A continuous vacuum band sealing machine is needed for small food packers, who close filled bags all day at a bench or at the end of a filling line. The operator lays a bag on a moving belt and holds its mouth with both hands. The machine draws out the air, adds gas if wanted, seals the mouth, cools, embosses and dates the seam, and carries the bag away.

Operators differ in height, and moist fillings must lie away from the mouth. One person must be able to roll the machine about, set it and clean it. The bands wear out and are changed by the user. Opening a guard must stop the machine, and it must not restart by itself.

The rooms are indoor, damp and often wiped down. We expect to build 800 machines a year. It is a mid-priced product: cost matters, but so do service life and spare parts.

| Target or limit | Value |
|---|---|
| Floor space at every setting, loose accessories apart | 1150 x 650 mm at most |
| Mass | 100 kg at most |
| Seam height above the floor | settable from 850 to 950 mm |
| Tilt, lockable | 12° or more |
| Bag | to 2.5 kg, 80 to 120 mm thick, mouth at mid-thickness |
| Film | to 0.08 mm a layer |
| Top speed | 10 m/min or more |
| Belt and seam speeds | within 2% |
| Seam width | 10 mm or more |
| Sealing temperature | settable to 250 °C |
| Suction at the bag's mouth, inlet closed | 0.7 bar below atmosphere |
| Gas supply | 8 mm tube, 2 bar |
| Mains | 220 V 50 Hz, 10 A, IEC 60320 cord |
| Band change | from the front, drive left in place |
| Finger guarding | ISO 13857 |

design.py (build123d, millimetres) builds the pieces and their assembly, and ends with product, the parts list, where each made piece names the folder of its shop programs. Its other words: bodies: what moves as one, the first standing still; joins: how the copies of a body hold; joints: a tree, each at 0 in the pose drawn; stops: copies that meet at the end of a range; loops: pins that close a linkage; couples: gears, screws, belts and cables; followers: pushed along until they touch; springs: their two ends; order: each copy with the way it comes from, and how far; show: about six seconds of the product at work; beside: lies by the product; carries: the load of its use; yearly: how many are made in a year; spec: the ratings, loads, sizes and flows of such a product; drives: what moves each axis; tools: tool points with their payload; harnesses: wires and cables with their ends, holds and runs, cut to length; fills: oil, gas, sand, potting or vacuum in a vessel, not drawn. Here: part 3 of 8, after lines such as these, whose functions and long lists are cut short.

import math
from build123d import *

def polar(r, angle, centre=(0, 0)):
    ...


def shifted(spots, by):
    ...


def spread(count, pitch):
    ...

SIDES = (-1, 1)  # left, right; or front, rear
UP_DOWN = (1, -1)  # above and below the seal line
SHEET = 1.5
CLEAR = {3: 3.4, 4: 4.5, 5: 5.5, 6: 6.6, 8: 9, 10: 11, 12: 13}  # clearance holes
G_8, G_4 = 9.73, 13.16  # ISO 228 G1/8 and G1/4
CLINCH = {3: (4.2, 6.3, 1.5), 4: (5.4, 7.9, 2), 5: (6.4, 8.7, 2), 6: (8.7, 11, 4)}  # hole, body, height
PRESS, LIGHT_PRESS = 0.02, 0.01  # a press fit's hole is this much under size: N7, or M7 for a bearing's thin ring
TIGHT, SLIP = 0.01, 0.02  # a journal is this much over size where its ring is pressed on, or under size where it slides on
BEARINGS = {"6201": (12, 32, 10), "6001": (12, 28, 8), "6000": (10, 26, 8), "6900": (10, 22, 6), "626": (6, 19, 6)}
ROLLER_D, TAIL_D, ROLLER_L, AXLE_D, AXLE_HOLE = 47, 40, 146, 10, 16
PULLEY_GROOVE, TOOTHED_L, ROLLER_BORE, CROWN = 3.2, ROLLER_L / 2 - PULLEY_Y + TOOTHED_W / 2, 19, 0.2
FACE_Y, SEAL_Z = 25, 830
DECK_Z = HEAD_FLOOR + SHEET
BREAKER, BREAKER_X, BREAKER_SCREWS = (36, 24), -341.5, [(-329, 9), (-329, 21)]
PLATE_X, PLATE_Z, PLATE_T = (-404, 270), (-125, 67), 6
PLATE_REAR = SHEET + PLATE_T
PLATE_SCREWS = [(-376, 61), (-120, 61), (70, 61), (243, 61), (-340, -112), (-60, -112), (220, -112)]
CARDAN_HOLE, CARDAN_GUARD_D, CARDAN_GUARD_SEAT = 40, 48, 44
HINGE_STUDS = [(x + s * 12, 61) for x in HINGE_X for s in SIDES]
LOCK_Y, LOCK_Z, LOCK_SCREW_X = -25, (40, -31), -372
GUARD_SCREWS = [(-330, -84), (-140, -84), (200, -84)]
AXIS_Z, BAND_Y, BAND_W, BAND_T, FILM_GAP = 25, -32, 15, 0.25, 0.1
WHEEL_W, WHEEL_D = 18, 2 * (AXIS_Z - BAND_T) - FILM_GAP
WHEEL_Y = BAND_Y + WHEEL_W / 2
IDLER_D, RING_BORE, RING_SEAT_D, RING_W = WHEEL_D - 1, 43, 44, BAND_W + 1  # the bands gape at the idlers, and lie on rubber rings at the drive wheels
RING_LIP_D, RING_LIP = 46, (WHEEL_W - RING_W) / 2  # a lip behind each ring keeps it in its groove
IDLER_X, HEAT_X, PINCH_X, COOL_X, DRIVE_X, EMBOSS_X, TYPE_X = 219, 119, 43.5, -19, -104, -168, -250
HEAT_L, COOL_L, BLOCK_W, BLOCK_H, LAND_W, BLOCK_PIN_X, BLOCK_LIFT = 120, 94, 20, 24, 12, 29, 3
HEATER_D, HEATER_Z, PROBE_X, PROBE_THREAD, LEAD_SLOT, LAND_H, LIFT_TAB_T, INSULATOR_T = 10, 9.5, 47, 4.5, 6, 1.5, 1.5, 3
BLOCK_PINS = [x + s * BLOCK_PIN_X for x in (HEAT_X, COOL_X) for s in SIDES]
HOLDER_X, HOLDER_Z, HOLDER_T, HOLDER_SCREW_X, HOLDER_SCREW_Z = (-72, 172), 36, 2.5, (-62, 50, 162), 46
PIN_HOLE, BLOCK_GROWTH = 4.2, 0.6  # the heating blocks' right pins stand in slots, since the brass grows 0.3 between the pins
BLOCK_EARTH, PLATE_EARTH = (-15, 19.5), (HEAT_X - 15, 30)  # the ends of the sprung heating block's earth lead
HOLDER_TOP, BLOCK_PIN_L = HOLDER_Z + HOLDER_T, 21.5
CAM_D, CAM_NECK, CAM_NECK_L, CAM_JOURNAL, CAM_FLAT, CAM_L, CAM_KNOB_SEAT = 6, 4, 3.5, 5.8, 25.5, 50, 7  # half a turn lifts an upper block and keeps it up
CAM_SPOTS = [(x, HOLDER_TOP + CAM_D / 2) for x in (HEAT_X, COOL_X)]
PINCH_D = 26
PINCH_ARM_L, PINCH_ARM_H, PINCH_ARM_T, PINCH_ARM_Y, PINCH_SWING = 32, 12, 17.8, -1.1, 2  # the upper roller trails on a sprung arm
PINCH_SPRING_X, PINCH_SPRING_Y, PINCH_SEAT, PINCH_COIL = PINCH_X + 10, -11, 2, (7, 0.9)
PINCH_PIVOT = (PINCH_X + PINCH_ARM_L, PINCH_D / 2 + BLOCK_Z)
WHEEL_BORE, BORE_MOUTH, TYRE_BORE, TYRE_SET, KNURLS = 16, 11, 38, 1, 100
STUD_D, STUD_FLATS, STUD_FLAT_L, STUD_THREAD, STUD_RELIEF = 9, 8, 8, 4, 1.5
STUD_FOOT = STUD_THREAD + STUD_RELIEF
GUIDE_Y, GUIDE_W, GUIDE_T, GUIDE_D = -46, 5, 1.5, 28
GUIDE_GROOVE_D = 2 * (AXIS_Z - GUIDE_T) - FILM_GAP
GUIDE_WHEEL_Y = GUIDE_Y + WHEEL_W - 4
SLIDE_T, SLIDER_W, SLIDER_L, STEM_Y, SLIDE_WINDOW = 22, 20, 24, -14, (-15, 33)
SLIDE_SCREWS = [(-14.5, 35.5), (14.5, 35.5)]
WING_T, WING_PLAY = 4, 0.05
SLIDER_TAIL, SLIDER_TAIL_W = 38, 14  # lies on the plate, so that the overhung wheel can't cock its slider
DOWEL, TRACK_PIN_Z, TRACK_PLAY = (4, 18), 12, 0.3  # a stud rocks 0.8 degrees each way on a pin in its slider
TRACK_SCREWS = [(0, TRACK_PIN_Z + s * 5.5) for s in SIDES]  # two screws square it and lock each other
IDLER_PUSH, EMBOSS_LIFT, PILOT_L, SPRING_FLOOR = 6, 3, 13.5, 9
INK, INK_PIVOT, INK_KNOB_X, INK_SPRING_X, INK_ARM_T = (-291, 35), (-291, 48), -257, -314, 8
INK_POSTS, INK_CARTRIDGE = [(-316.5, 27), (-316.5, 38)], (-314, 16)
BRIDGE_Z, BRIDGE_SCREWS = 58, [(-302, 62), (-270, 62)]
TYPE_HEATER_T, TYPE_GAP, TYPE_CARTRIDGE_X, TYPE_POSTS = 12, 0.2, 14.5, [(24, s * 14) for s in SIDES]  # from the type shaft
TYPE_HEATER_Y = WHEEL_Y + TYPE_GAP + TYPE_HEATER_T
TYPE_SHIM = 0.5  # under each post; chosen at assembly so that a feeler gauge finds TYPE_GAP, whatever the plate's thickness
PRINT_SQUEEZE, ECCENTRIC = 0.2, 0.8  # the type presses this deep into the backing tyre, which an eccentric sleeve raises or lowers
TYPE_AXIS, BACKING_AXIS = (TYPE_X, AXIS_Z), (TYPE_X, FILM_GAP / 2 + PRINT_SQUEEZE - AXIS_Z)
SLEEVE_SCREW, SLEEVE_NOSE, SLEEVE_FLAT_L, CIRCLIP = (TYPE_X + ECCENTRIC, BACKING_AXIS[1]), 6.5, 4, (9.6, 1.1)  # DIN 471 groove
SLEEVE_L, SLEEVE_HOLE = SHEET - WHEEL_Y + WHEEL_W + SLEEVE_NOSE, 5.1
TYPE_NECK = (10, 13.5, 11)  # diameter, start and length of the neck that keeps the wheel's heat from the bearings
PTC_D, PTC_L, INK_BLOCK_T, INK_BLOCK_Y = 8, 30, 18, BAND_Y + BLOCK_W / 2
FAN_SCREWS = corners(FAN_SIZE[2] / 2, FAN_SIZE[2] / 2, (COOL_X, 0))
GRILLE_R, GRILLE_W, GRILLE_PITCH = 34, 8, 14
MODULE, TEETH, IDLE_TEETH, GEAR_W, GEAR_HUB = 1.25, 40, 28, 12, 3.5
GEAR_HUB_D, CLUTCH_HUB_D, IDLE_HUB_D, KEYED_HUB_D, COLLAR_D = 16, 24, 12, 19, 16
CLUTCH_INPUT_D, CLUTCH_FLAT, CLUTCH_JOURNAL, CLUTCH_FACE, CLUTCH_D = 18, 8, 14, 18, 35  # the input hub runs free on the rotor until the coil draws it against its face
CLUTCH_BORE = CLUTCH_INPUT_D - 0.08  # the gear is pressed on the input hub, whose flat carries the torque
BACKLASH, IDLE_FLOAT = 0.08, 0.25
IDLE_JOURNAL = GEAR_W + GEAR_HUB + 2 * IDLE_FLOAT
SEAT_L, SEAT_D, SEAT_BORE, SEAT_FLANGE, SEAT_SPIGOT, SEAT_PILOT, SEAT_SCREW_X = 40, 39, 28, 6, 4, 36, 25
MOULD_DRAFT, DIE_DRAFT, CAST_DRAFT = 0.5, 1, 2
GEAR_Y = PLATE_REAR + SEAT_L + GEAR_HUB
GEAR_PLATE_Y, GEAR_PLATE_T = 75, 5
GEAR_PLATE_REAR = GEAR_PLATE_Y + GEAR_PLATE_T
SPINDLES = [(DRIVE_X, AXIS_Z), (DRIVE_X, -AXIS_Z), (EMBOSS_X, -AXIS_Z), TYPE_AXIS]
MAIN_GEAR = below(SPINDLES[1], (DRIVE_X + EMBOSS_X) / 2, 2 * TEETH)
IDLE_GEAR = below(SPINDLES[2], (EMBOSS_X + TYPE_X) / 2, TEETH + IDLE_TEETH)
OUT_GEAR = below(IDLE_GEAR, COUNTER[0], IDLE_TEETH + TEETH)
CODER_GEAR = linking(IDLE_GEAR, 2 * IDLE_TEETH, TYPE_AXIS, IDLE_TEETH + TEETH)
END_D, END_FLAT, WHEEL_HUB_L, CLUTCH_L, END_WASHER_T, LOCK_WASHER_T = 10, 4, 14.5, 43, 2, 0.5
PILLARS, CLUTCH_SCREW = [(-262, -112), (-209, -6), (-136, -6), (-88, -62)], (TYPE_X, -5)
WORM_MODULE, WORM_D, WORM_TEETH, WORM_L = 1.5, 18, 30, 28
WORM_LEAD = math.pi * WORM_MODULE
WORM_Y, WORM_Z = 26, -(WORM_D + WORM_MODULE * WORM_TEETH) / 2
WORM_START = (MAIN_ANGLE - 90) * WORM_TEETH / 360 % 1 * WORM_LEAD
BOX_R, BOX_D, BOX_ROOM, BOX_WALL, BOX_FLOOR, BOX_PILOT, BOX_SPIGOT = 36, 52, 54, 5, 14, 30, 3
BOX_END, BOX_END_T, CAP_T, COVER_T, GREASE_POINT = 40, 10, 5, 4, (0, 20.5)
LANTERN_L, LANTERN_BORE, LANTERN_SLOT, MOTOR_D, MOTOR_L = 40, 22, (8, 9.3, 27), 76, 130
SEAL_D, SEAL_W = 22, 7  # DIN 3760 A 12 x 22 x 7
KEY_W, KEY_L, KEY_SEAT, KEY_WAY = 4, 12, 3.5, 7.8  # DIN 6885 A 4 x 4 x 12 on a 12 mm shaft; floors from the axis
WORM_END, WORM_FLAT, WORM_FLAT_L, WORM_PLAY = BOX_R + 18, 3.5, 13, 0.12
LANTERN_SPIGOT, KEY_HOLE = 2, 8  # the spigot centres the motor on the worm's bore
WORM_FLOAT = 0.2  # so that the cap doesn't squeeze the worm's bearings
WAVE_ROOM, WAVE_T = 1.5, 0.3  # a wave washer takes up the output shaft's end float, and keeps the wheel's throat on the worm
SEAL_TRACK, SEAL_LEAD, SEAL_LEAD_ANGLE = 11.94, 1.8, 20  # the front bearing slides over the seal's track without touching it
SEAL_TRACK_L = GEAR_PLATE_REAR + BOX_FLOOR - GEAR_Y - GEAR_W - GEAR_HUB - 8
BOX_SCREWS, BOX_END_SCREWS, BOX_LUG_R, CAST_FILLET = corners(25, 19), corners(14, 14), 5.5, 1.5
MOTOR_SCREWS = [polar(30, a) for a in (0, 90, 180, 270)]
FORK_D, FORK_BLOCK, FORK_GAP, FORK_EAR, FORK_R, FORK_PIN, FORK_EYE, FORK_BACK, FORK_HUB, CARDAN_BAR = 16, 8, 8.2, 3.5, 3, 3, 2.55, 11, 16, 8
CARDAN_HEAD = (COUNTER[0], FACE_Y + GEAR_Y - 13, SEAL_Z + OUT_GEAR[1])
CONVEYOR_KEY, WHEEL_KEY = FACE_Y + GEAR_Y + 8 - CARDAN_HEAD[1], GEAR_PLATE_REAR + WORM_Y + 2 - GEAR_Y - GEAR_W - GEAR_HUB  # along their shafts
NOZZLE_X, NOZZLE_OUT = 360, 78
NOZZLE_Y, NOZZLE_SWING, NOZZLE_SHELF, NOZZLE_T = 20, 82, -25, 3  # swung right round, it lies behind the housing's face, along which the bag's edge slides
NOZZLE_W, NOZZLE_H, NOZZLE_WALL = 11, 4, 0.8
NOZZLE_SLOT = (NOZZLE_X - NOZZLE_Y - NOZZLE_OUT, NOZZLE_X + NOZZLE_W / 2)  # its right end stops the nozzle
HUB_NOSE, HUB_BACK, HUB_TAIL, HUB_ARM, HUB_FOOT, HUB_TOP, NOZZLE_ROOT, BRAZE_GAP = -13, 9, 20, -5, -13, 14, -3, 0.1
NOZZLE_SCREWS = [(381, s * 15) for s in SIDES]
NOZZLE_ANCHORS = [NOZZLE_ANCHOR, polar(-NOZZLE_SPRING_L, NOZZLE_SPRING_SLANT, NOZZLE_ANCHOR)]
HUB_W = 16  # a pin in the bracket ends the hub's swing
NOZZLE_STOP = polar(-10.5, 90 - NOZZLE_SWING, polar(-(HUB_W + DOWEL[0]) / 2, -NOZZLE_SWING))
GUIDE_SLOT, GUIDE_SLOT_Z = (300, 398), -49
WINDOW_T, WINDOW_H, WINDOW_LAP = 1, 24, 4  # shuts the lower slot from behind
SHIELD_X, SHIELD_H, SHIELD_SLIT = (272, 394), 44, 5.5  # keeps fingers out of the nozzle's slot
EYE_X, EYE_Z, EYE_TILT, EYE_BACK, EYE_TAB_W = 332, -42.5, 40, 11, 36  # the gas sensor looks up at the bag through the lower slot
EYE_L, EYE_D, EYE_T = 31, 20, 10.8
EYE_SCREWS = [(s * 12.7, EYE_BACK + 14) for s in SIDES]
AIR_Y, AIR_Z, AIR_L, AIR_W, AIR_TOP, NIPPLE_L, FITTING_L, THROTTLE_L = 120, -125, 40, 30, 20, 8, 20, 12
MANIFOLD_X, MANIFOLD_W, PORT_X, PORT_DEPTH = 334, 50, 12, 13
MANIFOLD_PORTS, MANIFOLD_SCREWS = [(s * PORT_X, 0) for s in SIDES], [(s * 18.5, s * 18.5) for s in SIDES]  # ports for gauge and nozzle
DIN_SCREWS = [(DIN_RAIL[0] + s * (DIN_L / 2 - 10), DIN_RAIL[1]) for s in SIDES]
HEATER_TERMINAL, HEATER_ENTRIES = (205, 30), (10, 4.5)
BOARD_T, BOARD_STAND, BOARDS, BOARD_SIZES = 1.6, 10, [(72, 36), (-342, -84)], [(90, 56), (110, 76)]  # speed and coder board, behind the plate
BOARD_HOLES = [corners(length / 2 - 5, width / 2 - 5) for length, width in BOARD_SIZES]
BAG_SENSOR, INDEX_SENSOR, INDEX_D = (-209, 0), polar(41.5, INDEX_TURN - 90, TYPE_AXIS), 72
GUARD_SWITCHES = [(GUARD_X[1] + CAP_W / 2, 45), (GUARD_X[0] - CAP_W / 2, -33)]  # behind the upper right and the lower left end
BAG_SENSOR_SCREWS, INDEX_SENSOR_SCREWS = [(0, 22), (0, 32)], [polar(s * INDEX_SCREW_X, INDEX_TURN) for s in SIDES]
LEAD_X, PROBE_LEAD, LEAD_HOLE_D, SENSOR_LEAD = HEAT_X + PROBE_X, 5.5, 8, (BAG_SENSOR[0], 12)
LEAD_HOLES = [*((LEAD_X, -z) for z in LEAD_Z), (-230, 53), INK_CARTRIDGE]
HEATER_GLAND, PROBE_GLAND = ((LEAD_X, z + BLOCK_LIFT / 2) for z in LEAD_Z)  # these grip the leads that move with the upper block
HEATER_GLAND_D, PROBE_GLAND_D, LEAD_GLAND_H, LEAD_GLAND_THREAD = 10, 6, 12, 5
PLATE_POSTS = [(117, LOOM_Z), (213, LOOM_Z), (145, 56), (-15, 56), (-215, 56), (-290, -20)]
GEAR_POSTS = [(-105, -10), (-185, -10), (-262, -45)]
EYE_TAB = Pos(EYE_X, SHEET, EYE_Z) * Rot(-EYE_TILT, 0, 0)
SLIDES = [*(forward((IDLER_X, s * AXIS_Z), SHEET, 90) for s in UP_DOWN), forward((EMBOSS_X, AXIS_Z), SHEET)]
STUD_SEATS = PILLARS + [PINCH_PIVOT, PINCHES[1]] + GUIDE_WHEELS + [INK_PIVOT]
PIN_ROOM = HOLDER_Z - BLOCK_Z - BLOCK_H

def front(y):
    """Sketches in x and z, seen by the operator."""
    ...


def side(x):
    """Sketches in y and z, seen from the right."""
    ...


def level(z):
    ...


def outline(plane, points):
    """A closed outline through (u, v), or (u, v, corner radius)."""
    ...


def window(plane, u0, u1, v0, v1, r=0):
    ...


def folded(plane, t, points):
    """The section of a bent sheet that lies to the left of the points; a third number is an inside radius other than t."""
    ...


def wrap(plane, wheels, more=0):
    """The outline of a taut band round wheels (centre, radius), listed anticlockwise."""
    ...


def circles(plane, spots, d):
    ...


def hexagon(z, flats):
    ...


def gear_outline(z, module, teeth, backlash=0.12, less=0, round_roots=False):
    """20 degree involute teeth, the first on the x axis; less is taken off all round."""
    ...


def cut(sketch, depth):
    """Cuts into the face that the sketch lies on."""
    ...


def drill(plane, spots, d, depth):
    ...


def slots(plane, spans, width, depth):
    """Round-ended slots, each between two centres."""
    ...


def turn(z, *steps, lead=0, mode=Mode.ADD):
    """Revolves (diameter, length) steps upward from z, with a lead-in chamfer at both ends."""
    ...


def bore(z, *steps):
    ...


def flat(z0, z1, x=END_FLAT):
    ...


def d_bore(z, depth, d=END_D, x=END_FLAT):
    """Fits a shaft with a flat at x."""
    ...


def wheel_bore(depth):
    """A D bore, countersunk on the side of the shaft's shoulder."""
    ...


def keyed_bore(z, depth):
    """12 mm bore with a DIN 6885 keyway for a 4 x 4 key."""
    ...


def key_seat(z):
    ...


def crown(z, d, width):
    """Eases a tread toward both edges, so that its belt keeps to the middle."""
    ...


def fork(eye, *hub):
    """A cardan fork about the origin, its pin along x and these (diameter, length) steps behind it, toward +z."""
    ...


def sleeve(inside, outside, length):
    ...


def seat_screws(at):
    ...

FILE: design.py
def make_mechanism_plate():
    face = front(0)
    slide_screws = [(p.X, p.Z - SEAL_Z) for p in ((at * Pos(*spot)).position for at in SLIDES for spot in SLIDE_SCREWS)]
    holder_screws = [(x, s * HOLDER_SCREW_Z) for x in HOLDER_SCREW_X for s in UP_DOWN]
    with BuildPart() as part:
        extrude(window(face, *PLATE_X, *PLATE_Z, 4), amount=-PLATE_T)
        drill(face, SPINDLES, SEAT_PILOT, PLATE_T)
        drill(face, [OUT_GEAR], CARDAN_GUARD_SEAT, PLATE_T)
        slots(face, [[(COOL_X + s * math.sqrt(GRILLE_R ** 2 - z ** 2), z) for s in SIDES] for z in spread(5, GRILLE_PITCH)], GRILLE_W, PLATE_T)  # the fan blows through here
        drill(face, HINGE_STUDS + shifted(BAG_SENSOR_SCREWS, BAG_SENSOR), CLEAR[3], PLATE_T)
        drill(face, DIN_SCREWS + [HEATER_TERMINAL] + [hole for at, holes in zip(BOARDS, BOARD_HOLES) for hole in shifted(holes, at)], 3, PLATE_T)
        drill(face, shifted(TYPE_POSTS, TYPE_AXIS) + PLATE_POSTS + [PLATE_EARTH], 4, PLATE_T)
        drill(face, LEAD_HOLES + [SENSOR_LEAD, *GUARD_SWITCHES], LEAD_HOLE_D, PLATE_T)
        drill(face, [HEATER_GLAND], HEATER_GLAND_D, PLATE_T)
        drill(face, [PROBE_GLAND], PROBE_GLAND_D, PLATE_T)
        drill(face, slide_screws + holder_screws + FAN_SCREWS + INK_POSTS + BRIDGE_SCREWS + BREAKER_SCREWS + GUARD_SCREWS + [(LOCK_SCREW_X, z) for z in LOCK_Z], 4, PLATE_T)
        drill(face, PLATE_SCREWS + [SLEEVE_SCREW] + [spot for at in SPINDLES for spot in seat_screws(at)], 5, PLATE_T)
        drill(face, STUD_SEATS, 6, PLATE_T)
        drill(face, CAM_SPOTS, CAM_D + 0.2, PLATE_T)
        slots(face, [((NOZZLE_SLOT[0] + 1, 0), (PLATE_X[1], 0))], NOZZLE_H + 3, PLATE_T)  # the nozzle's tip swings in here
    return part.part


def make_cardan_guard():
    """A tunnel from the plate to the conveyor gear, so that no finger gets into the head beside the cardan shaft."""
    length = GEAR_Y - PLATE_REAR - 2
    with BuildPart() as part:
        turn(0.5 - PLATE_T, (CARDAN_GUARD_SEAT + 2 * PRESS, PLATE_T - 0.5), (CARDAN_GUARD_D, length), lead=0.5)
        bore(-PLATE_T, (CARDAN_HOLE, PLATE_T + length))
    return part.part


def make_gear_plate():
    face = front(0)
    with BuildPart() as part:
        extrude(window(face, -272, -78, -122, 2, 6), amount=-GEAR_PLATE_T)
        drill(face, [OUT_GEAR], SEAT_PILOT, GEAR_PLATE_T)
        drill(face, [MAIN_GEAR], BOX_PILOT, GEAR_PLATE_T)
        drill(face, PILLARS, CLEAR[6], GEAR_PLATE_T)
        drill(face, shifted(BOX_SCREWS, MAIN_GEAR), CLEAR[5], GEAR_PLATE_T)
        drill(face, [polar(SEAT_SCREW_X, s * 90, OUT_GEAR) for s in SIDES], 5, GEAR_PLATE_T)
        drill(face, [IDLE_GEAR, CODER_GEAR], 6, GEAR_PLATE_T)
        drill(face, [CLUTCH_SCREW] + GEAR_POSTS, 4, GEAR_PLATE_T)
        drill(face, shifted(INDEX_SENSOR_SCREWS, INDEX_SENSOR), 3, GEAR_PLATE_T)
    return part.part


def make_pillar():
    with BuildPart() as part:
        extrude(hexagon(0, 10), amount=GEAR_PLATE_Y - PLATE_REAR)
        turn(-STUD_FOOT, (6, STUD_THREAD), (4.6, STUD_RELIEF + 1), lead=0.6)
        drill(level(GEAR_PLATE_Y - PLATE_REAR), [(0, 0)], 6, 12)
    return part.part


def seat_casting():
    """The die-cast outside, from the flange's face on."""
    r, slope = SEAT_D / 2, math.tan(math.radians(DIE_DRAFT))
    with BuildPart() as part:
        extrude(wrap(level(0), [((-SEAT_SCREW_X, 0), 6), ((0, 0), r + 2), ((SEAT_SCREW_X, 0), 6), ((0, 0), r + 2)]), amount=SEAT_FLANGE, taper=CAST_DRAFT)
        revolve(outline(Plane.XZ, [(0, 0), (r + SEAT_L * slope, 0), (r, SEAT_L, 0.8), (0, SEAT_L)]), Axis.Z)
        fillet([e for e in part.edges().filter_by_position(Axis.Z, SEAT_FLANGE - 0.1, SEAT_FLANGE + 0.1) if e.is_closed], 0.6)
    return part.part


def make_bearing_seat():
    d, outside, w = BEARINGS["6201"]
    with BuildPart() as part:
        add(seat_casting())
        turn(-SEAT_SPIGOT, (SEAT_PILOT - 0.04, SEAT_SPIGOT + 1), lead=0.5)
        bore(-SEAT_SPIGOT, (outside, w), (SEAT_BORE, SEAT_L + SEAT_SPIGOT - 2 * w), (outside, w))  # H7: only the turning inner rings are pressed
        drill(level(SEAT_FLANGE), seat_screws((0, 0)), CLEAR[5], SEAT_FLANGE)
    return part.part


def make_bearing_spacer():
    """Between the inner rings of a seat's two 6201."""
    return sleeve(12.2, 16, SEAT_L + SEAT_SPIGOT - 2 * BEARINGS["6201"][2])


def spindle(tail):
    """From the wheel's shoulder rearward: collar, journal for two 6201, and a flatted end."""
    collar, journal, nose = PLATE_REAR - SEAT_SPIGOT - WHEEL_Y, SEAT_L + SEAT_SPIGOT, WHEEL_HUB_L - 0.5
    end = collar + journal + tail - 0.5
    with BuildPart() as part:
        turn(-nose, (END_D - 0.03, nose), (COLLAR_D, collar), (12 + TIGHT, journal), (END_D - 0.03, tail - 0.5), lead=0.5)
        flat(-nose, 0)
        flat(collar + journal, end)
        bore(-nose, (4, 12))
        bore(end - 12, (4, 12))
    return part.part


def make_wheel_shaft():
    return spindle(GEAR_HUB + GEAR_W)


def make_type_shaft():
    d, start, length = TYPE_NECK
    with BuildPart() as part:
        add(spindle(CLUTCH_L + SHEET))
        revolve(window(Plane.XZ, d / 2, COLLAR_D, start, start + length), Axis.Z, mode=Mode.SUBTRACT)
    return part.part


def spur_gear(teeth, hub_d):
    """A moulded gear with a web; its hub stands out toward +z."""
    slope = math.tan(math.radians(MOULD_DRAFT))
    rim, hub = MODULE * (teeth / 2 - 1.25) - 2.5, hub_d / 2
    with BuildPart() as part:
        loft([gear_outline(z, MODULE, teeth, BACKLASH, z * slope, round_roots=True) for z in (0, GEAR_W)], ruled=True)
        for face, floor, ease in ((0, 4.5, 0.2), (GEAR_W, GEAR_W - 4.5, 0.1)):
            revolve(outline(Plane.XZ, [(hub - ease, face), (rim, face), (rim - 0.2, floor, 0.8), (hub, floor, 0.8)]), Axis.Z, mode=Mode.SUBTRACT)
        extrude(circles(level(GEAR_W), [(0, 0)], hub_d - 0.2), amount=GEAR_HUB, taper=2 * MOULD_DRAFT)
    return part.part


def make_gear():
    with BuildPart() as part:
        add(spur_gear(TEETH, GEAR_HUB_D))
        d_bore(GEAR_W + GEAR_HUB, GEAR_W + GEAR_HUB)
    return part.part


def make_main_gear():
    """Steel, since the whole machine's torque passes its flat."""
    with BuildPart() as part:
        extrude(gear_outline(0, MODULE, TEETH, BACKLASH), amount=GEAR_W)
        turn(GEAR_W, (GEAR_HUB_D, GEAR_HUB))
        d_bore(GEAR_W + GEAR_HUB, GEAR_W + GEAR_HUB)
    return part.part


def make_clutch_gear():
    with BuildPart() as part:
        add(spur_gear(TEETH, CLUTCH_HUB_D))
        bore(GEAR_W, (CLUTCH_HUB_D + 2, GEAR_HUB))
        d_bore(GEAR_W, GEAR_W, CLUTCH_BORE, CLUTCH_FLAT)
    return part.part


def make_idle_gear():
    with BuildPart() as part:
        add(spur_gear(IDLE_TEETH, IDLE_HUB_D))
        bore(0, (6.2, GEAR_W + GEAR_HUB))
    return part.part


def make_conveyor_gear():
    with BuildPart() as part:
        add(spur_gear(TEETH, KEYED_HUB_D))
        keyed_bore(GEAR_W + GEAR_HUB, GEAR_W + GEAR_HUB)
    return part.part


def make_conveyor_shaft():
    shoulder = FACE_Y + GEAR_Y - CARDAN_HEAD[1]
    length = GEAR_PLATE_REAR + SEAT_L - GEAR_Y - 0.5
    with BuildPart() as part:
        add(fork(FORK_EYE, (FORK_D, shoulder - FORK_BACK), (12 + TIGHT, length)))
        key_seat(CONVEYOR_KEY)
        drill(level(shoulder + length), [(0, 0)], 4, 12)
    return part.part


def make_gear_spacer():
    return sleeve(12.1, 17, GEAR_PLATE_REAR - SEAT_SPIGOT - GEAR_Y - GEAR_W - GEAR_HUB)


def make_end_washer():
    return sleeve(CLEAR[4], 16, END_WASHER_T)


def gearbox_outline(plane, lugs, more=0, flanges=()):
    """The wall round the worm wheel, blended into its screw lugs and flanges."""
    r = BOX_ROOM / 2 + BOX_WALL + more
    with BuildSketch(plane) as sketch:
        Circle(r)
        add([circles(Plane.XY, lugs, 2 * (BOX_LUG_R + more)), *flanges])
        fillet([v for v in sketch.vertices() if abs(math.hypot(v.X, v.Y) - r) < 0.01 and abs(v.Y) > 0.01], 5 - more)
    return sketch.sketch


def gearbox_casting(stock=0):
    """The outside, with draft both ways from the plane of the worm, and stock on its two faces."""
    half, parting = BOX_END / 2 + 1, front(WORM_Y)
    flanges = [window(Plane.XY, *sorted((s * (BOX_R - BOX_END_T - 1), s * (BOX_R + 2))), WORM_Z - half, WORM_Z + half) for s in SIDES]
    with BuildPart() as part:
        extrude(gearbox_outline(parting, BOX_SCREWS[1::2], WORM_Y * math.tan(math.radians(CAST_DRAFT)), flanges), amount=WORM_Y + stock)
        draft(part.faces().filter_by(Axis.Y, reverse=True), parting, CAST_DRAFT)
        extrude(circles(side(0), [(WORM_Y, WORM_Z)], BEARINGS["6000"][1] + 2 * BOX_WALL), amount=BOX_R, both=True)
        split(bisect_by=parting)
        fillet([e for e in part.faces().filter_by(GeomType.CYLINDER).edges() if e.center().Y < WORM_Y - 1], CAST_FILLET)
        mirror(about=parting)
    return part.part


def make_gearbox_housing():
    with BuildPart() as part:
        add(gearbox_casting())
        Box(2 * BOX_R, 4 * BOX_D, 4 * BOX_D, mode=Mode.INTERSECT)
        extrude(circles(front(0), [(0, 0)], BOX_PILOT - 0.04), amount=BOX_SPIGOT)
        drill(front(-BOX_SPIGOT), [(0, 0)], SEAL_D, BOX_D)
        drill(front(BOX_FLOOR), [(0, 0)], 28, -8)  # 6001 bearing
        drill(front(BOX_FLOOR), [(0, 0)], BOX_ROOM, BOX_D)
        drill(side(BOX_R), [(WORM_Y, WORM_Z)], 26, 2 * BOX_R)  # 6000 bearings
        drill(front(0), BOX_SCREWS, 5, 12)
        drill(front(BOX_D), BOX_SCREWS, 4, -10.5)
        for s in SIDES:
            drill(side(s * BOX_R), shifted(BOX_END_SCREWS, (WORM_Y, WORM_Z)), 4, s * (BOX_END_T - 1))
    return part.part


def make_gearbox_cover():
    with BuildPart() as part:
        extrude(gearbox_outline(level(0), BOX_SCREWS), amount=-COVER_T)
        turn(-1, (BOX_ROOM - 0.04, BOX_FLOOR + 1), lead=0.5)
        bore(BOX_FLOOR - 9 - WAVE_ROOM, (20, 1), (28, WAVE_ROOM + 8))  # 6001 bearing and its wave washer
        drill(level(0), BOX_SCREWS, CLEAR[4], COVER_T)
        drill(level(BOX_FLOOR), [GREASE_POINT], 6, BOX_FLOOR + COVER_T)
    return part.part


def worm_flange():
    extrude(window(level(0), -BOX_END / 2, BOX_END / 2, -BOX_END / 2, BOX_END / 2, 5), amount=CAP_T)
    drill(level(CAP_T), BOX_END_SCREWS, CLEAR[4], CAP_T)


def make_worm_cap():
    with BuildPart() as part:
        worm_flange()
        bore(0, (26.5, WORM_FLOAT), (LANTERN_BORE, 1.5 - WORM_FLOAT))
    return part.part


def make_motor_flange():
    width, low, high = LANTERN_SLOT
    with BuildPart() as part:
        worm_flange()
        turn(CAP_T, (31, LANTERN_L - 2 * CAP_T), (MOTOR_D, CAP_T))
        turn(-LANTERN_SPIGOT, (BEARINGS["6000"][1] - 2 * SLIP, LANTERN_SPIGOT))
        bore(-LANTERN_SPIGOT, (LANTERN_BORE, LANTERN_SPIGOT + LANTERN_L - 2.5), (26, 2.5))
        drill(level(LANTERN_L), MOTOR_SCREWS, CLEAR[5], CAP_T)
        drill(level(LANTERN_L), BOX_END_SCREWS, KEY_HOLE, CAP_T)  # the flange's screws and their key pass here
        slots(side(16), [((0, low), (0, high))], width, 16)  # for the key to the coupling
    return part.part


def make_worm():
    tip, root = WORM_D / 2 + WORM_MODULE, WORM_D / 2 - 1.25 * WORM_MODULE
    gap = [(r, s * (WORM_LEAD / 4 + WORM_PLAY / 2 + (r - WORM_D / 2) * math.tan(math.radians(20)))) for r, s in ((root, -1), (tip + 0.5, -1), (tip + 0.5, 1), (root, 1))]
    with BuildPart() as groove:
        with BuildLine():
            path = Helix(WORM_LEAD, WORM_LEAD, WORM_D / 2)
        sweep(outline(Plane.XZ, gap), path, is_frenet=True)
    plain = BOX_R - 8 - WORM_L / 2
    with BuildPart() as part:
        turn(-BOX_R, (10 + TIGHT, 8), (13, plain), (2 * tip, WORM_L), (13, plain - LANTERN_SPIGOT), (10 + TIGHT, 8), (8 - SLIP, WORM_END - BOX_R + LANTERN_SPIGOT), lead=0.5)
        fillet([e for e in part.edges().filter_by(GeomType.CIRCLE) if abs(e.arc_center.Z) < WORM_L / 2 + 1 and e.radius < root], 0.5)
        for k in range(-5, 4):
            add(Pos(0, 0, WORM_START + k * WORM_LEAD) * groove.part, mode=Mode.SUBTRACT)
        flat(WORM_END - WORM_FLAT_L, WORM_END, WORM_FLAT)
    return part.part


def worm_gap(z):
    """The room that the worm's thread sweeps in the wheel, z off its middle plane, where the thread acts as a rack."""
    pitch, worm, slope = WORM_MODULE * WORM_TEETH / 2, WORM_D / 2, math.tan(math.radians(20))
    rim, tip, root = worm - 1.35 * WORM_MODULE, *(math.sqrt((worm + k * WORM_MODULE) ** 2 - z * z) for k in (1, 1.25))

    def along(s, h):
        return s * (WORM_LEAD / 4 + WORM_PLAY / 2 + (worm - math.hypot(h, z)) * slope) + WORM_LEAD * math.atan2(z, h) / math.tau

    def contact(s, h):
        r = math.hypot(h, z)
        x, y = pitch + worm - h, (h - worm) / (s * slope * h / r + WORM_LEAD * z / (math.tau * r * r))
        return polar(math.hypot(x, y), math.degrees(math.atan2(y, x) + (along(s, h) - y) / pitch))

    flanks = [[contact(s, rim + (tip - rim) * k / 4) for k in range(5)] for s in SIDES]
    with BuildSketch(level(z)) as sketch:
        with BuildLine():
            for flank in flanks:
                Spline(*flank)
            Polyline(flanks[0][-1], *(polar(pitch + worm - root, math.degrees(along(s, root) / pitch)) for s in SIDES), flanks[1][-1])
            Polyline(flanks[0][0], (pitch + worm, 0), flanks[1][0])
        make_face()
    return sketch.sketch

def make_worm_wheel():
    """A stock wheel, throated: its teeth wrap the worm and bear on it along a line.."""
    with BuildPart() as gap:
        loft([worm_gap(z) for z in spread(7, (GEAR_W + 0.6) / 6)])
    with BuildPart() as part:
        turn(-GEAR_W / 2, (WORM_MODULE * (WORM_TEETH + 3), GEAR_W))
        Torus(-WORM_Z, WORM_D / 2 - WORM_MODULE, mode=Mode.SUBTRACT)
        turn(-8, (24, 19), (17, 1))
        keyed_bore(12, 20)
        for k in range(WORM_TEETH):
            add(Rot(0, 0, (k + 0.5) * 360 / WORM_TEETH) * gap.part, mode=Mode.SUBTRACT)
    return part.part


def make_output_shaft():
    nose = GEAR_W + GEAR_HUB - 0.5
    with BuildPart() as part:
        turn(-nose, (END_D - 0.03, nose), (SEAL_TRACK, SEAL_TRACK_L), (12 + TIGHT, 8), (16, 4), (12 + TIGHT, 28), lead=0.5)
        mouth = SEAL_TRACK / 2 - SEAL_LEAD * math.tan(math.radians(SEAL_LEAD_ANGLE))
        revolve(outline(Plane.XZ, [(mouth, 0), (SEAL_D / 2, 0), (SEAL_D / 2, SEAL_LEAD), (SEAL_TRACK / 2, SEAL_LEAD)]), Axis.Z, mode=Mode.SUBTRACT)
        flat(-nose, 0)
        key_seat(WHEEL_KEY)
        bore(-nose, (4, 12))
    return part.part


# Sealing train


def make_drive_wheel():
    groove = WHEEL_Y - GUIDE_Y - GUIDE_W / 2 - 0.25
    with BuildPart() as part:
        turn(0, (RING_LIP_D, RING_LIP), (RING_SEAT_D, RING_W), (GUIDE_GROOVE_D + 2, groove - RING_LIP - RING_W), (GUIDE_GROOVE_D, GUIDE_W + 0.5), (GUIDE_GROOVE_D + 2, 1.25), lead=0.3)
        bore(WHEEL_HUB_L, (30, 15))
        wheel_bore(WHEEL_HUB_L)
    return part.part


def free_wheel(*steps):
    """A wheel on two 626 bearings, flush with its faces so that the stud's clip slides on."""
    d, outside, w = BEARINGS["626"]
    with BuildPart() as part:
        turn(0, *steps, lead=0.6)
        bore(0, (outside - LIGHT_PRESS, w), (WHEEL_BORE, WHEEL_W - 2 * w), (outside - LIGHT_PRESS, w))
    return part.part


def make_idler_wheel():
    with BuildPart() as part:
        add(free_wheel((IDLER_D, WHEEL_W)))
        crown(0, IDLER_D, WHEEL_W)
    return part.part


def make_pinch_roller():
    """Steel, so that it keeps its grip on the bearings beside the heating blocks."""
    return free_wheel((PINCH_D, WHEEL_W))


def make_embossing_wheel():
    edge = (WHEEL_W - LAND_W) / 2
    with BuildPart() as part:
        add(free_wheel((44, edge), (2 * AXIS_Z, LAND_W), (44, edge)))
        with BuildSketch(level(edge)):  # straight knurl
            with PolarLocations(AXIS_Z + 0.2, KNURLS, 180 / KNURLS):
                RegularPolygon(0.5, 4)
        extrude(amount=LAND_W, mode=Mode.SUBTRACT)
    return part.part


def make_guide_wheel():
    return free_wheel((GUIDE_D + 2, WHEEL_W - GUIDE_W - 1.75), (GUIDE_D, GUIDE_W + 0.5), (GUIDE_D + 2, 1.25))


def make_rubber_wheel_hub():
    with BuildPart() as part:
        turn(0, (TYRE_BORE, WHEEL_W), lead=0.5)
        bore(WHEEL_HUB_L, (30, 5))
        wheel_bore(WHEEL_HUB_L)
    return part.part


def make_rubber_tyre():
    return sleeve(TYRE_BORE, 2 * AXIS_Z, WHEEL_W - 2 * TYRE_SET)


def stud_journal(length):
    """The steps of a 6 mm journal that ends in a groove for a DIN 6799 clip."""
    return (6 - SLIP, length), (5, 0.75), (6 - SLIP, 1.25)


def stud(reach, journal=WHEEL_W):
    """Screws M6 into its seat.."""
    with BuildPart() as part:
        turn(-STUD_FOOT, (6, STUD_THREAD), (4.6, STUD_RELIEF), (STUD_D, reach), *stud_journal(journal), lead=0.5)
        for s in SIDES:
            cut(window(level(0), s * STUD_FLATS / 2, s * STUD_D, -5, 5), -STUD_FLAT_L)  # spanner flats
    return part.part


def make_slider_stud():
    """Rocks on its cross pin."""
    with BuildPart() as part:
        turn(2, (STUD_D, SHEET - WHEEL_Y - 2), *stud_journal(WHEEL_W), lead=0.5)
        drill(side(STUD_D), [(0, TRACK_PIN_Z)], DOWEL[0] - PRESS, 2 * STUD_D)
    return part.part


def make_pinch_pivot_stud():
    return stud(SHEET - PINCH_ARM_Y - 0.1, PINCH_ARM_T + 0.2)


def make_pinch_stud():
    return stud(SHEET - WHEEL_Y)


def make_pinch_arm_stud():
    return stud(PINCH_ARM_Y - PINCH_ARM_T - WHEEL_Y)


def make_pinch_arm():
    half, seat = PINCH_ARM_H / 2, (PINCH_SPRING_X - PINCH_PIVOT[0], PINCH_ARM_Y - PINCH_SPRING_Y)
    with BuildPart() as part:
        extrude(window(level(0), -PINCH_ARM_L - half, half, -half, half, 3), amount=PINCH_ARM_T)
        drill(level(PINCH_ARM_T), [(0, 0)], 6.05, PINCH_ARM_T)
        drill(level(PINCH_ARM_T), [(-PINCH_ARM_L, 0)], 6, 10)
        drill(front(half), [seat], PINCH_COIL[0] + 1, -PINCH_SEAT)
        drill(front(half), [seat], 4, -PINCH_ARM_H)  # the stop screw hangs the arm from the upper holder, and sets the rollers' gap
    return part.part


def make_guide_stud():
    return stud(SHEET - GUIDE_WHEEL_Y)


def make_gear_stud():
    return stud(GEAR_PLATE_Y - GEAR_Y + IDLE_FLOAT - IDLE_JOURNAL, IDLE_JOURNAL)


def make_arm_stud():
    return stud(SHEET - STEM_Y - INK_ARM_T / 2 - 0.1, INK_ARM_T + 0.2)


def make_slide_frame():
    low, high = SLIDE_WINDOW
    with BuildPart() as part:
        extrude(window(level(0), -20, 20, low - 6, high + 8, 2), amount=SLIDE_T)
        cut(window(level(SLIDE_T), -SLIDER_W / 2, SLIDER_W / 2, low, high, 4.5), SLIDE_T)
        cut(window(level(WING_T), -SLIDER_W / 2 - 3.5, SLIDER_W / 2 + 3.5, low, 22, 4.5), WING_T)  # keeps the slider's wings on the plate
        cut(window(level(WING_T), -SLIDER_TAIL_W / 2 - 0.5, SLIDER_TAIL_W / 2 + 0.5, 0, high + 8), WING_T)
        drill(level(SLIDE_T), SLIDE_SCREWS, CLEAR[4], SLIDE_T)
        drill(level(SLIDE_T), SLIDE_SCREWS, 8, 7)
        drill(front(high), [(0, SHEET - STEM_Y)], 6, 8)
        drill(front(low), TRACK_SCREWS, CLEAR[4], -6)  # for the key to the tracking screws
    return part.part


def make_slider():
    half = SLIDER_W / 2 - WING_PLAY
    tail = [(half, 0), (half, SLIDER_L / 2), (SLIDER_TAIL_W / 2, SLIDER_L / 2, 2.5), (SLIDER_TAIL_W / 2, SLIDER_TAIL, 2)]
    with BuildPart() as part:
        extrude(window(level(WING_PLAY), -half, half, -SLIDER_L / 2, SLIDER_L / 2, 3), amount=SLIDE_T - WING_PLAY)
        extrude(window(level(WING_PLAY), -half - 3, half + 3, -SLIDER_L / 2, SLIDER_L / 2, 3), amount=WING_T - 2 * WING_PLAY)
        extrude(outline(level(WING_PLAY), tail + [(-p[0], *p[1:]) for p in tail[::-1]]), amount=WING_T - 2 * WING_PLAY)
        drill(level(SLIDE_T), [(0, 0)], STUD_D + TRACK_PLAY, SLIDE_T)
        drill(side(half), [(0, TRACK_PIN_Z)], DOWEL[0] + SLIP, SLIDER_W)
        drill(front(0), TRACK_SCREWS, 4, -SLIDER_L / 2)
        drill(front(SPRING_FLOOR), [(0, SHEET - STEM_Y)], 10, SLIDER_L)
    return part.part


def make_spring_cap():
    with BuildPart() as part:
        turn(-PILOT_L, (6, PILOT_L), (10, 4), lead=0.3)
        bore(2.5, (6.2, 1.5))
    return part.part


def sealing_block(length):
    """The land faces down; both ends lead the band in."""
    half, land = BLOCK_W / 2, LAND_W / 2
    with BuildPart() as part:
        extrude(outline(side(0), [(-land, 0), (land, 0), (land, LAND_H), (half, LAND_H), (half, BLOCK_H), (-half, BLOCK_H), (-half, LAND_H), (-land, LAND_H)]), amount=length / 2, both=True)
        chamfer(part.edges().filter_by(Axis.Y).group_by(Axis.Z)[0], 1)
        drill(level(BLOCK_H), [(s * BLOCK_PIN_X, 0) for s in SIDES], 4, 7)
    return part.part


def make_heating_block():
    with BuildPart() as part:
        add(sealing_block(HEAT_L))
        drill(side(HEAT_L / 2), [(0, HEATER_Z)], HEATER_D, HEAT_L)  # 10 mm cartridge
        slots(front(-BLOCK_W / 2), [((PROBE_X - 1, HEATER_Z), (HEAT_L / 2, HEATER_Z))], LEAD_SLOT, BLOCK_W)  # for its leads
        drill(level(BLOCK_H), [(0, 0)], 4, BLOCK_H - HEATER_Z)
        drill(level(BLOCK_H), [(PROBE_X, 0)], 6, 7.6)  # M6 thermocouple
        drill(front(BLOCK_W / 2), [BLOCK_EARTH], 4, -8)
    return part.part


def make_cooling_block():
    with BuildPart() as part:
        add(sealing_block(COOL_L))
        drill(front(-BLOCK_W / 2), [((k - 2.5) * BLOCK_PIN_X / 2, 11) for k in range(6)], 10, BLOCK_W)
    return part.part


def holder():
    middle = sum(HOLDER_X) / 2
    with BuildPart() as part:
        path = [(BAND_Y - 9, HOLDER_Z), (SHEET, HOLDER_Z), (SHEET, HOLDER_SCREW_Z + 6)]
        extrude(folded(side(0), HOLDER_T, path), amount=HOLDER_X[1] - middle, both=True)
        drill(level(HOLDER_Z), [(x - middle, BAND_Y) for x in BLOCK_PINS], PIN_HOLE, -HOLDER_T)
        slots(level(HOLDER_Z), [[(BLOCK_PINS[1] - middle + s * BLOCK_GROWTH, BAND_Y) for s in SIDES]], PIN_HOLE + 0.2, -HOLDER_T)
        drill(front(SHEET), [(x - middle, HOLDER_SCREW_Z) for x in HOLDER_SCREW_X], CLEAR[4], -HOLDER_T)
    return part.part


def make_upper_holder():
    middle, neck = sum(HOLDER_X) / 2, CLEAR[CAM_NECK] / 2
    with BuildPart() as part:
        add(holder())
        slots(level(HOLDER_TOP), [[(PINCH_SPRING_X - middle + run, PINCH_SPRING_Y) for run in (0, 1)]], PIN_HOLE + 0.2, HOLDER_T)
        for x, z in CAM_SPOTS:  # a notch takes each lifting cam's neck
            cut(window(front(SHEET - 3 * HOLDER_T), x - middle - neck, x - middle + neck, HOLDER_Z, HOLDER_SCREW_Z + 6), 3 * HOLDER_T)
    return part.part


def make_lower_holder():
    with BuildPart() as part:
        mirror(holder(), Plane.XY)
    return part.part


def block_pin(shoulder):
    """M4 at both ends."""
    with BuildPart() as part:
        turn(-5, (4, 3.8), (3, 1.2), (6, shoulder), (4, BLOCK_PIN_L - shoulder), lead=0.4)
    return part.part


def make_lifting_tab():
    """Joins an upper block's two guides."""
    with BuildPart() as part:
        extrude(window(level(0), -BLOCK_PIN_X - 6, BLOCK_PIN_X + 6, -6, 6, 2), amount=LIFT_TAB_T)
        drill(level(LIFT_TAB_T), [(s * BLOCK_PIN_X, 0) for s in SIDES], CLEAR[4], LIFT_TAB_T)
    return part.part


def make_lifting_cam():
    """Turns in the plate and lies on the upper holder."""
    with BuildPart() as part:
        turn(-CAM_JOURNAL - 0.2, (CAM_D, CAM_JOURNAL), (CAM_NECK, CAM_NECK_L + 0.2), (CAM_D, CAM_L - CAM_NECK_L), lead=0.4)
        cut(window(level(CAM_L), -CAM_D, CAM_D, 0, CAM_D), CAM_L - CAM_FLAT)
    return part.part


def make_block_post():
    return block_pin(PIN_ROOM)


def make_block_guide():
    return block_pin(PIN_ROOM - BLOCK_LIFT)


# Coder


def make_type_wheel():
    with BuildPart() as part:
        turn(0, (44, WHEEL_W), lead=0.5)
        wheel_bore(WHEEL_W)
        cut(window(level(WHEEL_W), -7, 7, 14, 25), WHEEL_W - 4)  # holds the type
        drill(level(WHEEL_W), [(s * 5.6, 15.4) for s in SIDES], 4.2, WHEEL_W - 4)
        for d, depth in ((3, 16), (5, 11)):  # the type's set screw, spot-faced
            drill(side(22), [(17, WHEEL_W / 2)], d, depth)
    return part.part


def make_backing_wheel_hub():
    d, outside, w = BEARINGS["6900"]
    with BuildPart() as part:
        turn(0, (TYRE_BORE, WHEEL_W), lead=0.5)
        bore(0, (outside - LIGHT_PRESS, w), (ROLLER_BORE, WHEEL_W - 2 * w), (outside - LIGHT_PRESS, w))
    return part.part


def eccentric_blank():
    groove, width = CIRCLIP
    with BuildPart() as part:
        turn(0, (COLLAR_D, SHEET - WHEEL_Y - 1), (13, 1), (AXLE_D - SLIP, WHEEL_W), (groove, width), (AXLE_D - SLIP, SLEEVE_NOSE - width), lead=0.3)
    return part.part


def make_eccentric_sleeve():
    """Carries the backing wheel. Turned by its flats, it sets the printing pressure."""
    with BuildPart() as part:
        add(eccentric_blank())
        drill(level(SLEEVE_L), [(ECCENTRIC, 0)], SLEEVE_HOLE, SLEEVE_L)
        for s in SIDES:
            cut(window(level(SLEEVE_L), -AXLE_D, AXLE_D, s * STUD_FLATS / 2, s * AXLE_D), SLEEVE_FLAT_L)
    return part.part


def make_ink_arm():
    left, right, drop = INK_SPRING_X - INK_PIVOT[0], INK_KNOB_X - INK_PIVOT[0], INK[1] - INK_PIVOT[1]
    with BuildPart() as part:
        extrude(outline(level(0), [(left - 5, 4), (left - 5, -3), (-6, -3, 3), (-6, drop - 6, 5), (6, drop - 6, 5), (6, -3, 3), (right + 5, -3), (right + 5, 4), (9, 4, 3), (4, 7, 3), (-4, 7, 3), (-9, 4, 3)]), amount=INK_ARM_T)
        drill(level(INK_ARM_T), [(0, 0)], 6.05, INK_ARM_T)
        drill(level(INK_ARM_T), [(0, drop)], 6, INK_ARM_T)
        drill(front(2), [(left, INK_ARM_T / 2)], 6, 2)
    return part.part


def make_ink_pin():
    with BuildPart() as part:
        turn(-7, (6, 5.5), (4.6, 1.5), (12, 5.8), (9.9, 16.4), (3, 1.2), (4, 6.8), lead=0.4)
    return part.part


def make_ink_bridge():
    x = INK_PIVOT[0]
    with BuildPart() as part:
        extrude(window(level(0), INK_SPRING_X - x - 7, INK_KNOB_X - x + 9, -SLIDE_T, 0), amount=8)
        drill(front(-SLIDE_T), [(u - x, z - BRIDGE_Z) for u, z in BRIDGE_SCREWS], CLEAR[4], SLIDE_T)
        drill(level(8), [(INK_KNOB_X - x, STEM_Y - SHEET)], 6, 8)
        drill(level(5), [(INK_SPRING_X - x, STEM_Y - SHEET)], 6, 5)
    return part.part


def make_ink_heater_block():
    posts = [(x - INK[0], z - INK[1]) for x, z in INK_POSTS]
    cartridge = (INK_CARTRIDGE[0] - INK[0], INK_CARTRIDGE[1] - INK[1])
    with BuildPart() as part:
        extrude(window(level(0), -31, 9, -25, 23, 2), amount=INK_BLOCK_T)
        drill(level(INK_BLOCK_T), [(0, 0)], 39, INK_BLOCK_T)
        drill(level(INK_BLOCK_T), posts, CLEAR[4], INK_BLOCK_T)
        drill(level(INK_BLOCK_T), posts, 8, 2)
        drill(level(INK_BLOCK_T), [cartridge], PTC_D, INK_BLOCK_T)
        drill(side(cartridge[0]), [(cartridge[1], BLOCK_W / 2)], 3, 10)
    return part.part


def make_ink_heater_post():
    return sleeve(4.2, 7, SHEET - INK_BLOCK_Y)


def make_type_heater_block():
    with BuildPart() as part:
        extrude(outline(level(0), [(-22, -19, 12), (29, -19, 4), (29, 19, 4), (9, 19), (4, 16, 7), (-22, 16, 12)]), amount=TYPE_HEATER_T)
        drill(level(TYPE_HEATER_T), [(0, 0)], COLLAR_D + 1, TYPE_HEATER_T)
        drill(level(TYPE_HEATER_T), TYPE_POSTS, PIN_HOLE, TYPE_HEATER_T)
        drill(front(-19), [(TYPE_CARTRIDGE_X, TYPE_HEATER_T / 2)], PTC_D, 38)
        drill(side(29), [(0, TYPE_HEATER_T / 2)], 3, 29 - TYPE_CARTRIDGE_X)
    return part.part


def make_type_heater_post():
    return sleeve(4.2, 7, SHEET - TYPE_SHIM - TYPE_HEATER_Y)


def make_index_disc():
    with BuildPart() as part:
        turn(0, (INDEX_D, SHEET))
        d_bore(SHEET, SHEET)
        cut(window(level(SHEET), INDEX_D / 2 - 8, INDEX_D / 2, -2, 2), SHEET)
    return part.part


def bare_board(k):
    length, width = BOARD_SIZES[k]
    with BuildPart() as part:
        extrude(window(level(0), -length / 2, length / 2, -width / 2, width / 2), amount=BOARD_T)
        drill(level(BOARD_T), BOARD_HOLES[k], 3.2, BOARD_T)
    return part.part


def make_coder_board():
    return bare_board(1)


def make_speed_board():
    return bare_board(0)


# Nozzle


def make_nozzle():
    """Flat oval tube."""
    with BuildPart() as part:
        with BuildSketch():
            SlotOverall(NOZZLE_W, NOZZLE_H)
            SlotOverall(NOZZLE_W - 2 * NOZZLE_WALL, NOZZLE_H - 2 * NOZZLE_WALL, mode=Mode.SUBTRACT)
        extrude(amount=NOZZLE_Y + NOZZLE_OUT + NOZZLE_ROOT)
    return part.part


def make_nozzle_hub():
    with BuildPart() as part:
        extrude(window(level(HUB_FOOT), -HUB_W / 2, HUB_W / 2, HUB_NOSE, HUB_TAIL, 2), amount=HUB_TOP - HUB_FOOT)
        cut(window(level(HUB_TOP), -HUB_W / 2, HUB_W / 2, HUB_BACK, HUB_TAIL), HUB_TOP - HUB_ARM)
        slots(front(HUB_NOSE), [[(s * (NOZZLE_W - NOZZLE_H) / 2, 0) for s in SIDES]], NOZZLE_H + BRAZE_GAP, NOZZLE_ROOT - HUB_NOSE)
        drill(level(HUB_TOP), [(0, 0)], 8, HUB_TOP + NOZZLE_H / 2 + 0.3)
        drill(level(HUB_TOP), [(0, 0)], G_8, 9)
        drill(level(HUB_FOOT), [(0, 0)], 6, -9)
        drill(level(HUB_FOOT), NOZZLE_ANCHORS[:1], 3, -6.5)
    return part.part


def make_nozzle_spindle():
    return stud(HUB_FOOT - NOZZLE_SHELF - 2, 6.1)


def make_nozzle_bracket():
    wall, web, rear, under = 2 * SHEET - NOZZLE_Y, 38, NOZZLE_ANCHORS[1][1] + 6, NOZZLE_SHELF - NOZZLE_T
    with BuildPart() as part:
        extrude(folded(level(-SHIELD_H / 2), NOZZLE_T, [(12, wall), (web, wall), (web, rear)]), amount=SHIELD_H)
        extrude(folded(front(rear), NOZZLE_T, [(NOZZLE_ANCHORS[1][0] - 6, under), (web, under), (web, 0)]), amount=rear + 9)
        drill(front(wall), [(x - NOZZLE_X, z) for x, z in NOZZLE_SCREWS], CLINCH[5][0], NOZZLE_T)
        drill(level(NOZZLE_SHELF), [(0, 0)], 10, NOZZLE_T)
        drill(level(NOZZLE_SHELF), NOZZLE_ANCHORS[1:], 3, NOZZLE_T)
        drill(level(NOZZLE_SHELF), [NOZZLE_STOP], DOWEL[0] - PRESS, NOZZLE_T)
    return part.part


def make_slot_shield():
    """Lies between the housing and the nozzle's bracket."""
    face, bend = front(SHEET), (SHEET, EYE_Z)
    with BuildPart() as part:
        extrude(window(face, *SHIELD_X, -SHIELD_H / 2, SHIELD_H / 2, 3), amount=-SHEET)
        extrude(folded(side(EYE_X), SHEET, [(SHEET, 0), bend, polar(EYE_BACK + EYE_D, -EYE_TILT, bend)]), amount=EYE_TAB_W / 2, both=True)
        slots(face, [[(round(x), 0) for x in NOZZLE_SLOT]], SHIELD_SLIT, SHEET)
        drill(face, NOZZLE_SCREWS, CLEAR[5], SHEET)
        drill(Plane(EYE_TAB), EYE_SCREWS, CLEAR[3], -SHEET)
    return part.part


def make_slot_window():
    """The gas sensor looks through it."""
    half = EYE_TAB_W / 2 + 0.5
    with BuildPart() as part:
        extrude(window(front(0), GUIDE_SLOT[0] - WINDOW_LAP - EYE_X, GUIDE_SLOT[1] + WINDOW_LAP - EYE_X, -WINDOW_H / 2, WINDOW_H / 2, 2), amount=-WINDOW_T)
        cut(window(front(0), -half, half, EYE_Z - GUIDE_SLOT_Z - WINDOW_T, WINDOW_H), WINDOW_T)
    return part.part


def make_manifold():
    """The right chamber joins nozzle and gas valve to the filter's inlet."""
    floor, half = DECK_Z - AIR_Z, MANIFOLD_W / 2
    with BuildPart() as part:
        extrude(window(level(floor), -half, half, -half, half), amount=AIR_TOP - floor)
        for s, depth in zip(SIDES, (half, half - PORT_X + 3)):
            drill(side(s * half), [(0, 0)], G_4, s * PORT_DEPTH)
            drill(side(s * half), [(0, 0)], 7, s * depth)
        drill(level(AIR_TOP), MANIFOLD_PORTS, G_8, 10)
        drill(level(AIR_TOP), MANIFOLD_PORTS[:1], 5, AIR_TOP)
        drill(level(AIR_TOP), MANIFOLD_PORTS[1:], 6, AIR_TOP - floor)
        bore(floor, (G_4, PORT_DEPTH), (8, 4 - floor - PORT_DEPTH))
        drill(level(floor), MANIFOLD_SCREWS, 5, -14)
    return part.part


# Standard parts


def cap_screw(d, length):
    head, key = {3: (5.5, 2.5), 4: (7, 3), 5: (8.5, 4), 6: (10, 5), 8: (13, 6)}[d]
    with BuildPart() as part:
        turn(-length, (d, length), (head, d), lead=0.1 * d)
        cut(hexagon(d, key), 0.55 * d)
    return part.part


def pan_screw(d, length):
    head, high = {3: (5.6, 2.4), 4: (8, 3.1), 5: (9.5, 3.7)}[d]
    with BuildPart() as part:
        revolve(outline(Plane.XZ, [(0, -length), (d / 2, -length), (d / 2, 0), (head / 2, 0), (head / 2, high, 0.55 * high), (0, high)]), Axis.Z)
        for u, v in ((0.5, 0.1), (0.1, 0.5)):
            cut(window(level(high), -u * d, u * d, -v * d, v * d), high / 2)
    return part.part


def button_screw(d, length):
    head, high, key = {3: (5.7, 1.65, 2), 4: (7.6, 2.2, 2.5), 5: (9.5, 2.75, 3), 6: (10.5, 3.3, 4)}[d]
    with BuildPart() as part:
        revolve(outline(Plane.XZ, [(0, -length), (d / 2, -length), (d / 2, 0), (head / 2, 0), (head / 2, high, 0.85 * high), (0, high)]), Axis.Z)
        cut(hexagon(high, key), 0.6 * high)
    return part.part


def set_screw(d, length):
    with BuildPart() as part:
        turn(-length, (d, length), lead=0.1 * d)
        cut(hexagon(0, d / 2), d / 2)
    return part.part


def sunk_screw(d, length):
    head, key = {4: (8.96, 2.5)}[d]
    with BuildPart() as part:
        revolve(outline(Plane.XZ, [(0, -length), (d / 2, -length), (d / 2, (d - head) / 2), (head / 2, 0), (0, 0)]), Axis.Z)
        cut(hexagon(0, key), 0.4 * d)
    return part.part


def nut(d, flats, high):
    with BuildPart() as part:
        extrude(hexagon(0, flats), amount=high)
        bore(0, (d, high))
    return part.part


def lock_nut():
    with BuildPart() as part:
        extrude(hexagon(0, 10), amount=5.2)
        turn(5.2, (9, 1.8))
        bore(0, (6, 7))
    return part.part


def clinch_nut(d):
    hole, body, high = CLINCH[d]
    with BuildPart() as part:
        turn(-0.9, (hole, 0.9), (body, high))
        bore(-0.9, (d, high + 0.9))
    return part.part


def e_clip():
    with BuildPart() as part:
        add(sleeve(5, 11, 0.7))
        cut(window(level(0.7), 0, 6, -2.05, 2.05), 0.7)
    return part.part


def circlip():
    with BuildPart() as part:
        add(sleeve(CIRCLIP[0], 13, 1))
        cut(window(level(1), 0, 7, -0.6, 0.6), 1)
    return part.part


def dowel(d, length):
    with BuildPart() as part:
        turn(0, (d, length), lead=0.1 * d)
    return part.part


def parallel_key():
    with BuildPart() as part:
        with BuildSketch(side(KEY_SEAT)):
            SlotOverall(KEY_L, KEY_W, rotation=90)
        extrude(amount=KEY_W)
    return part.part
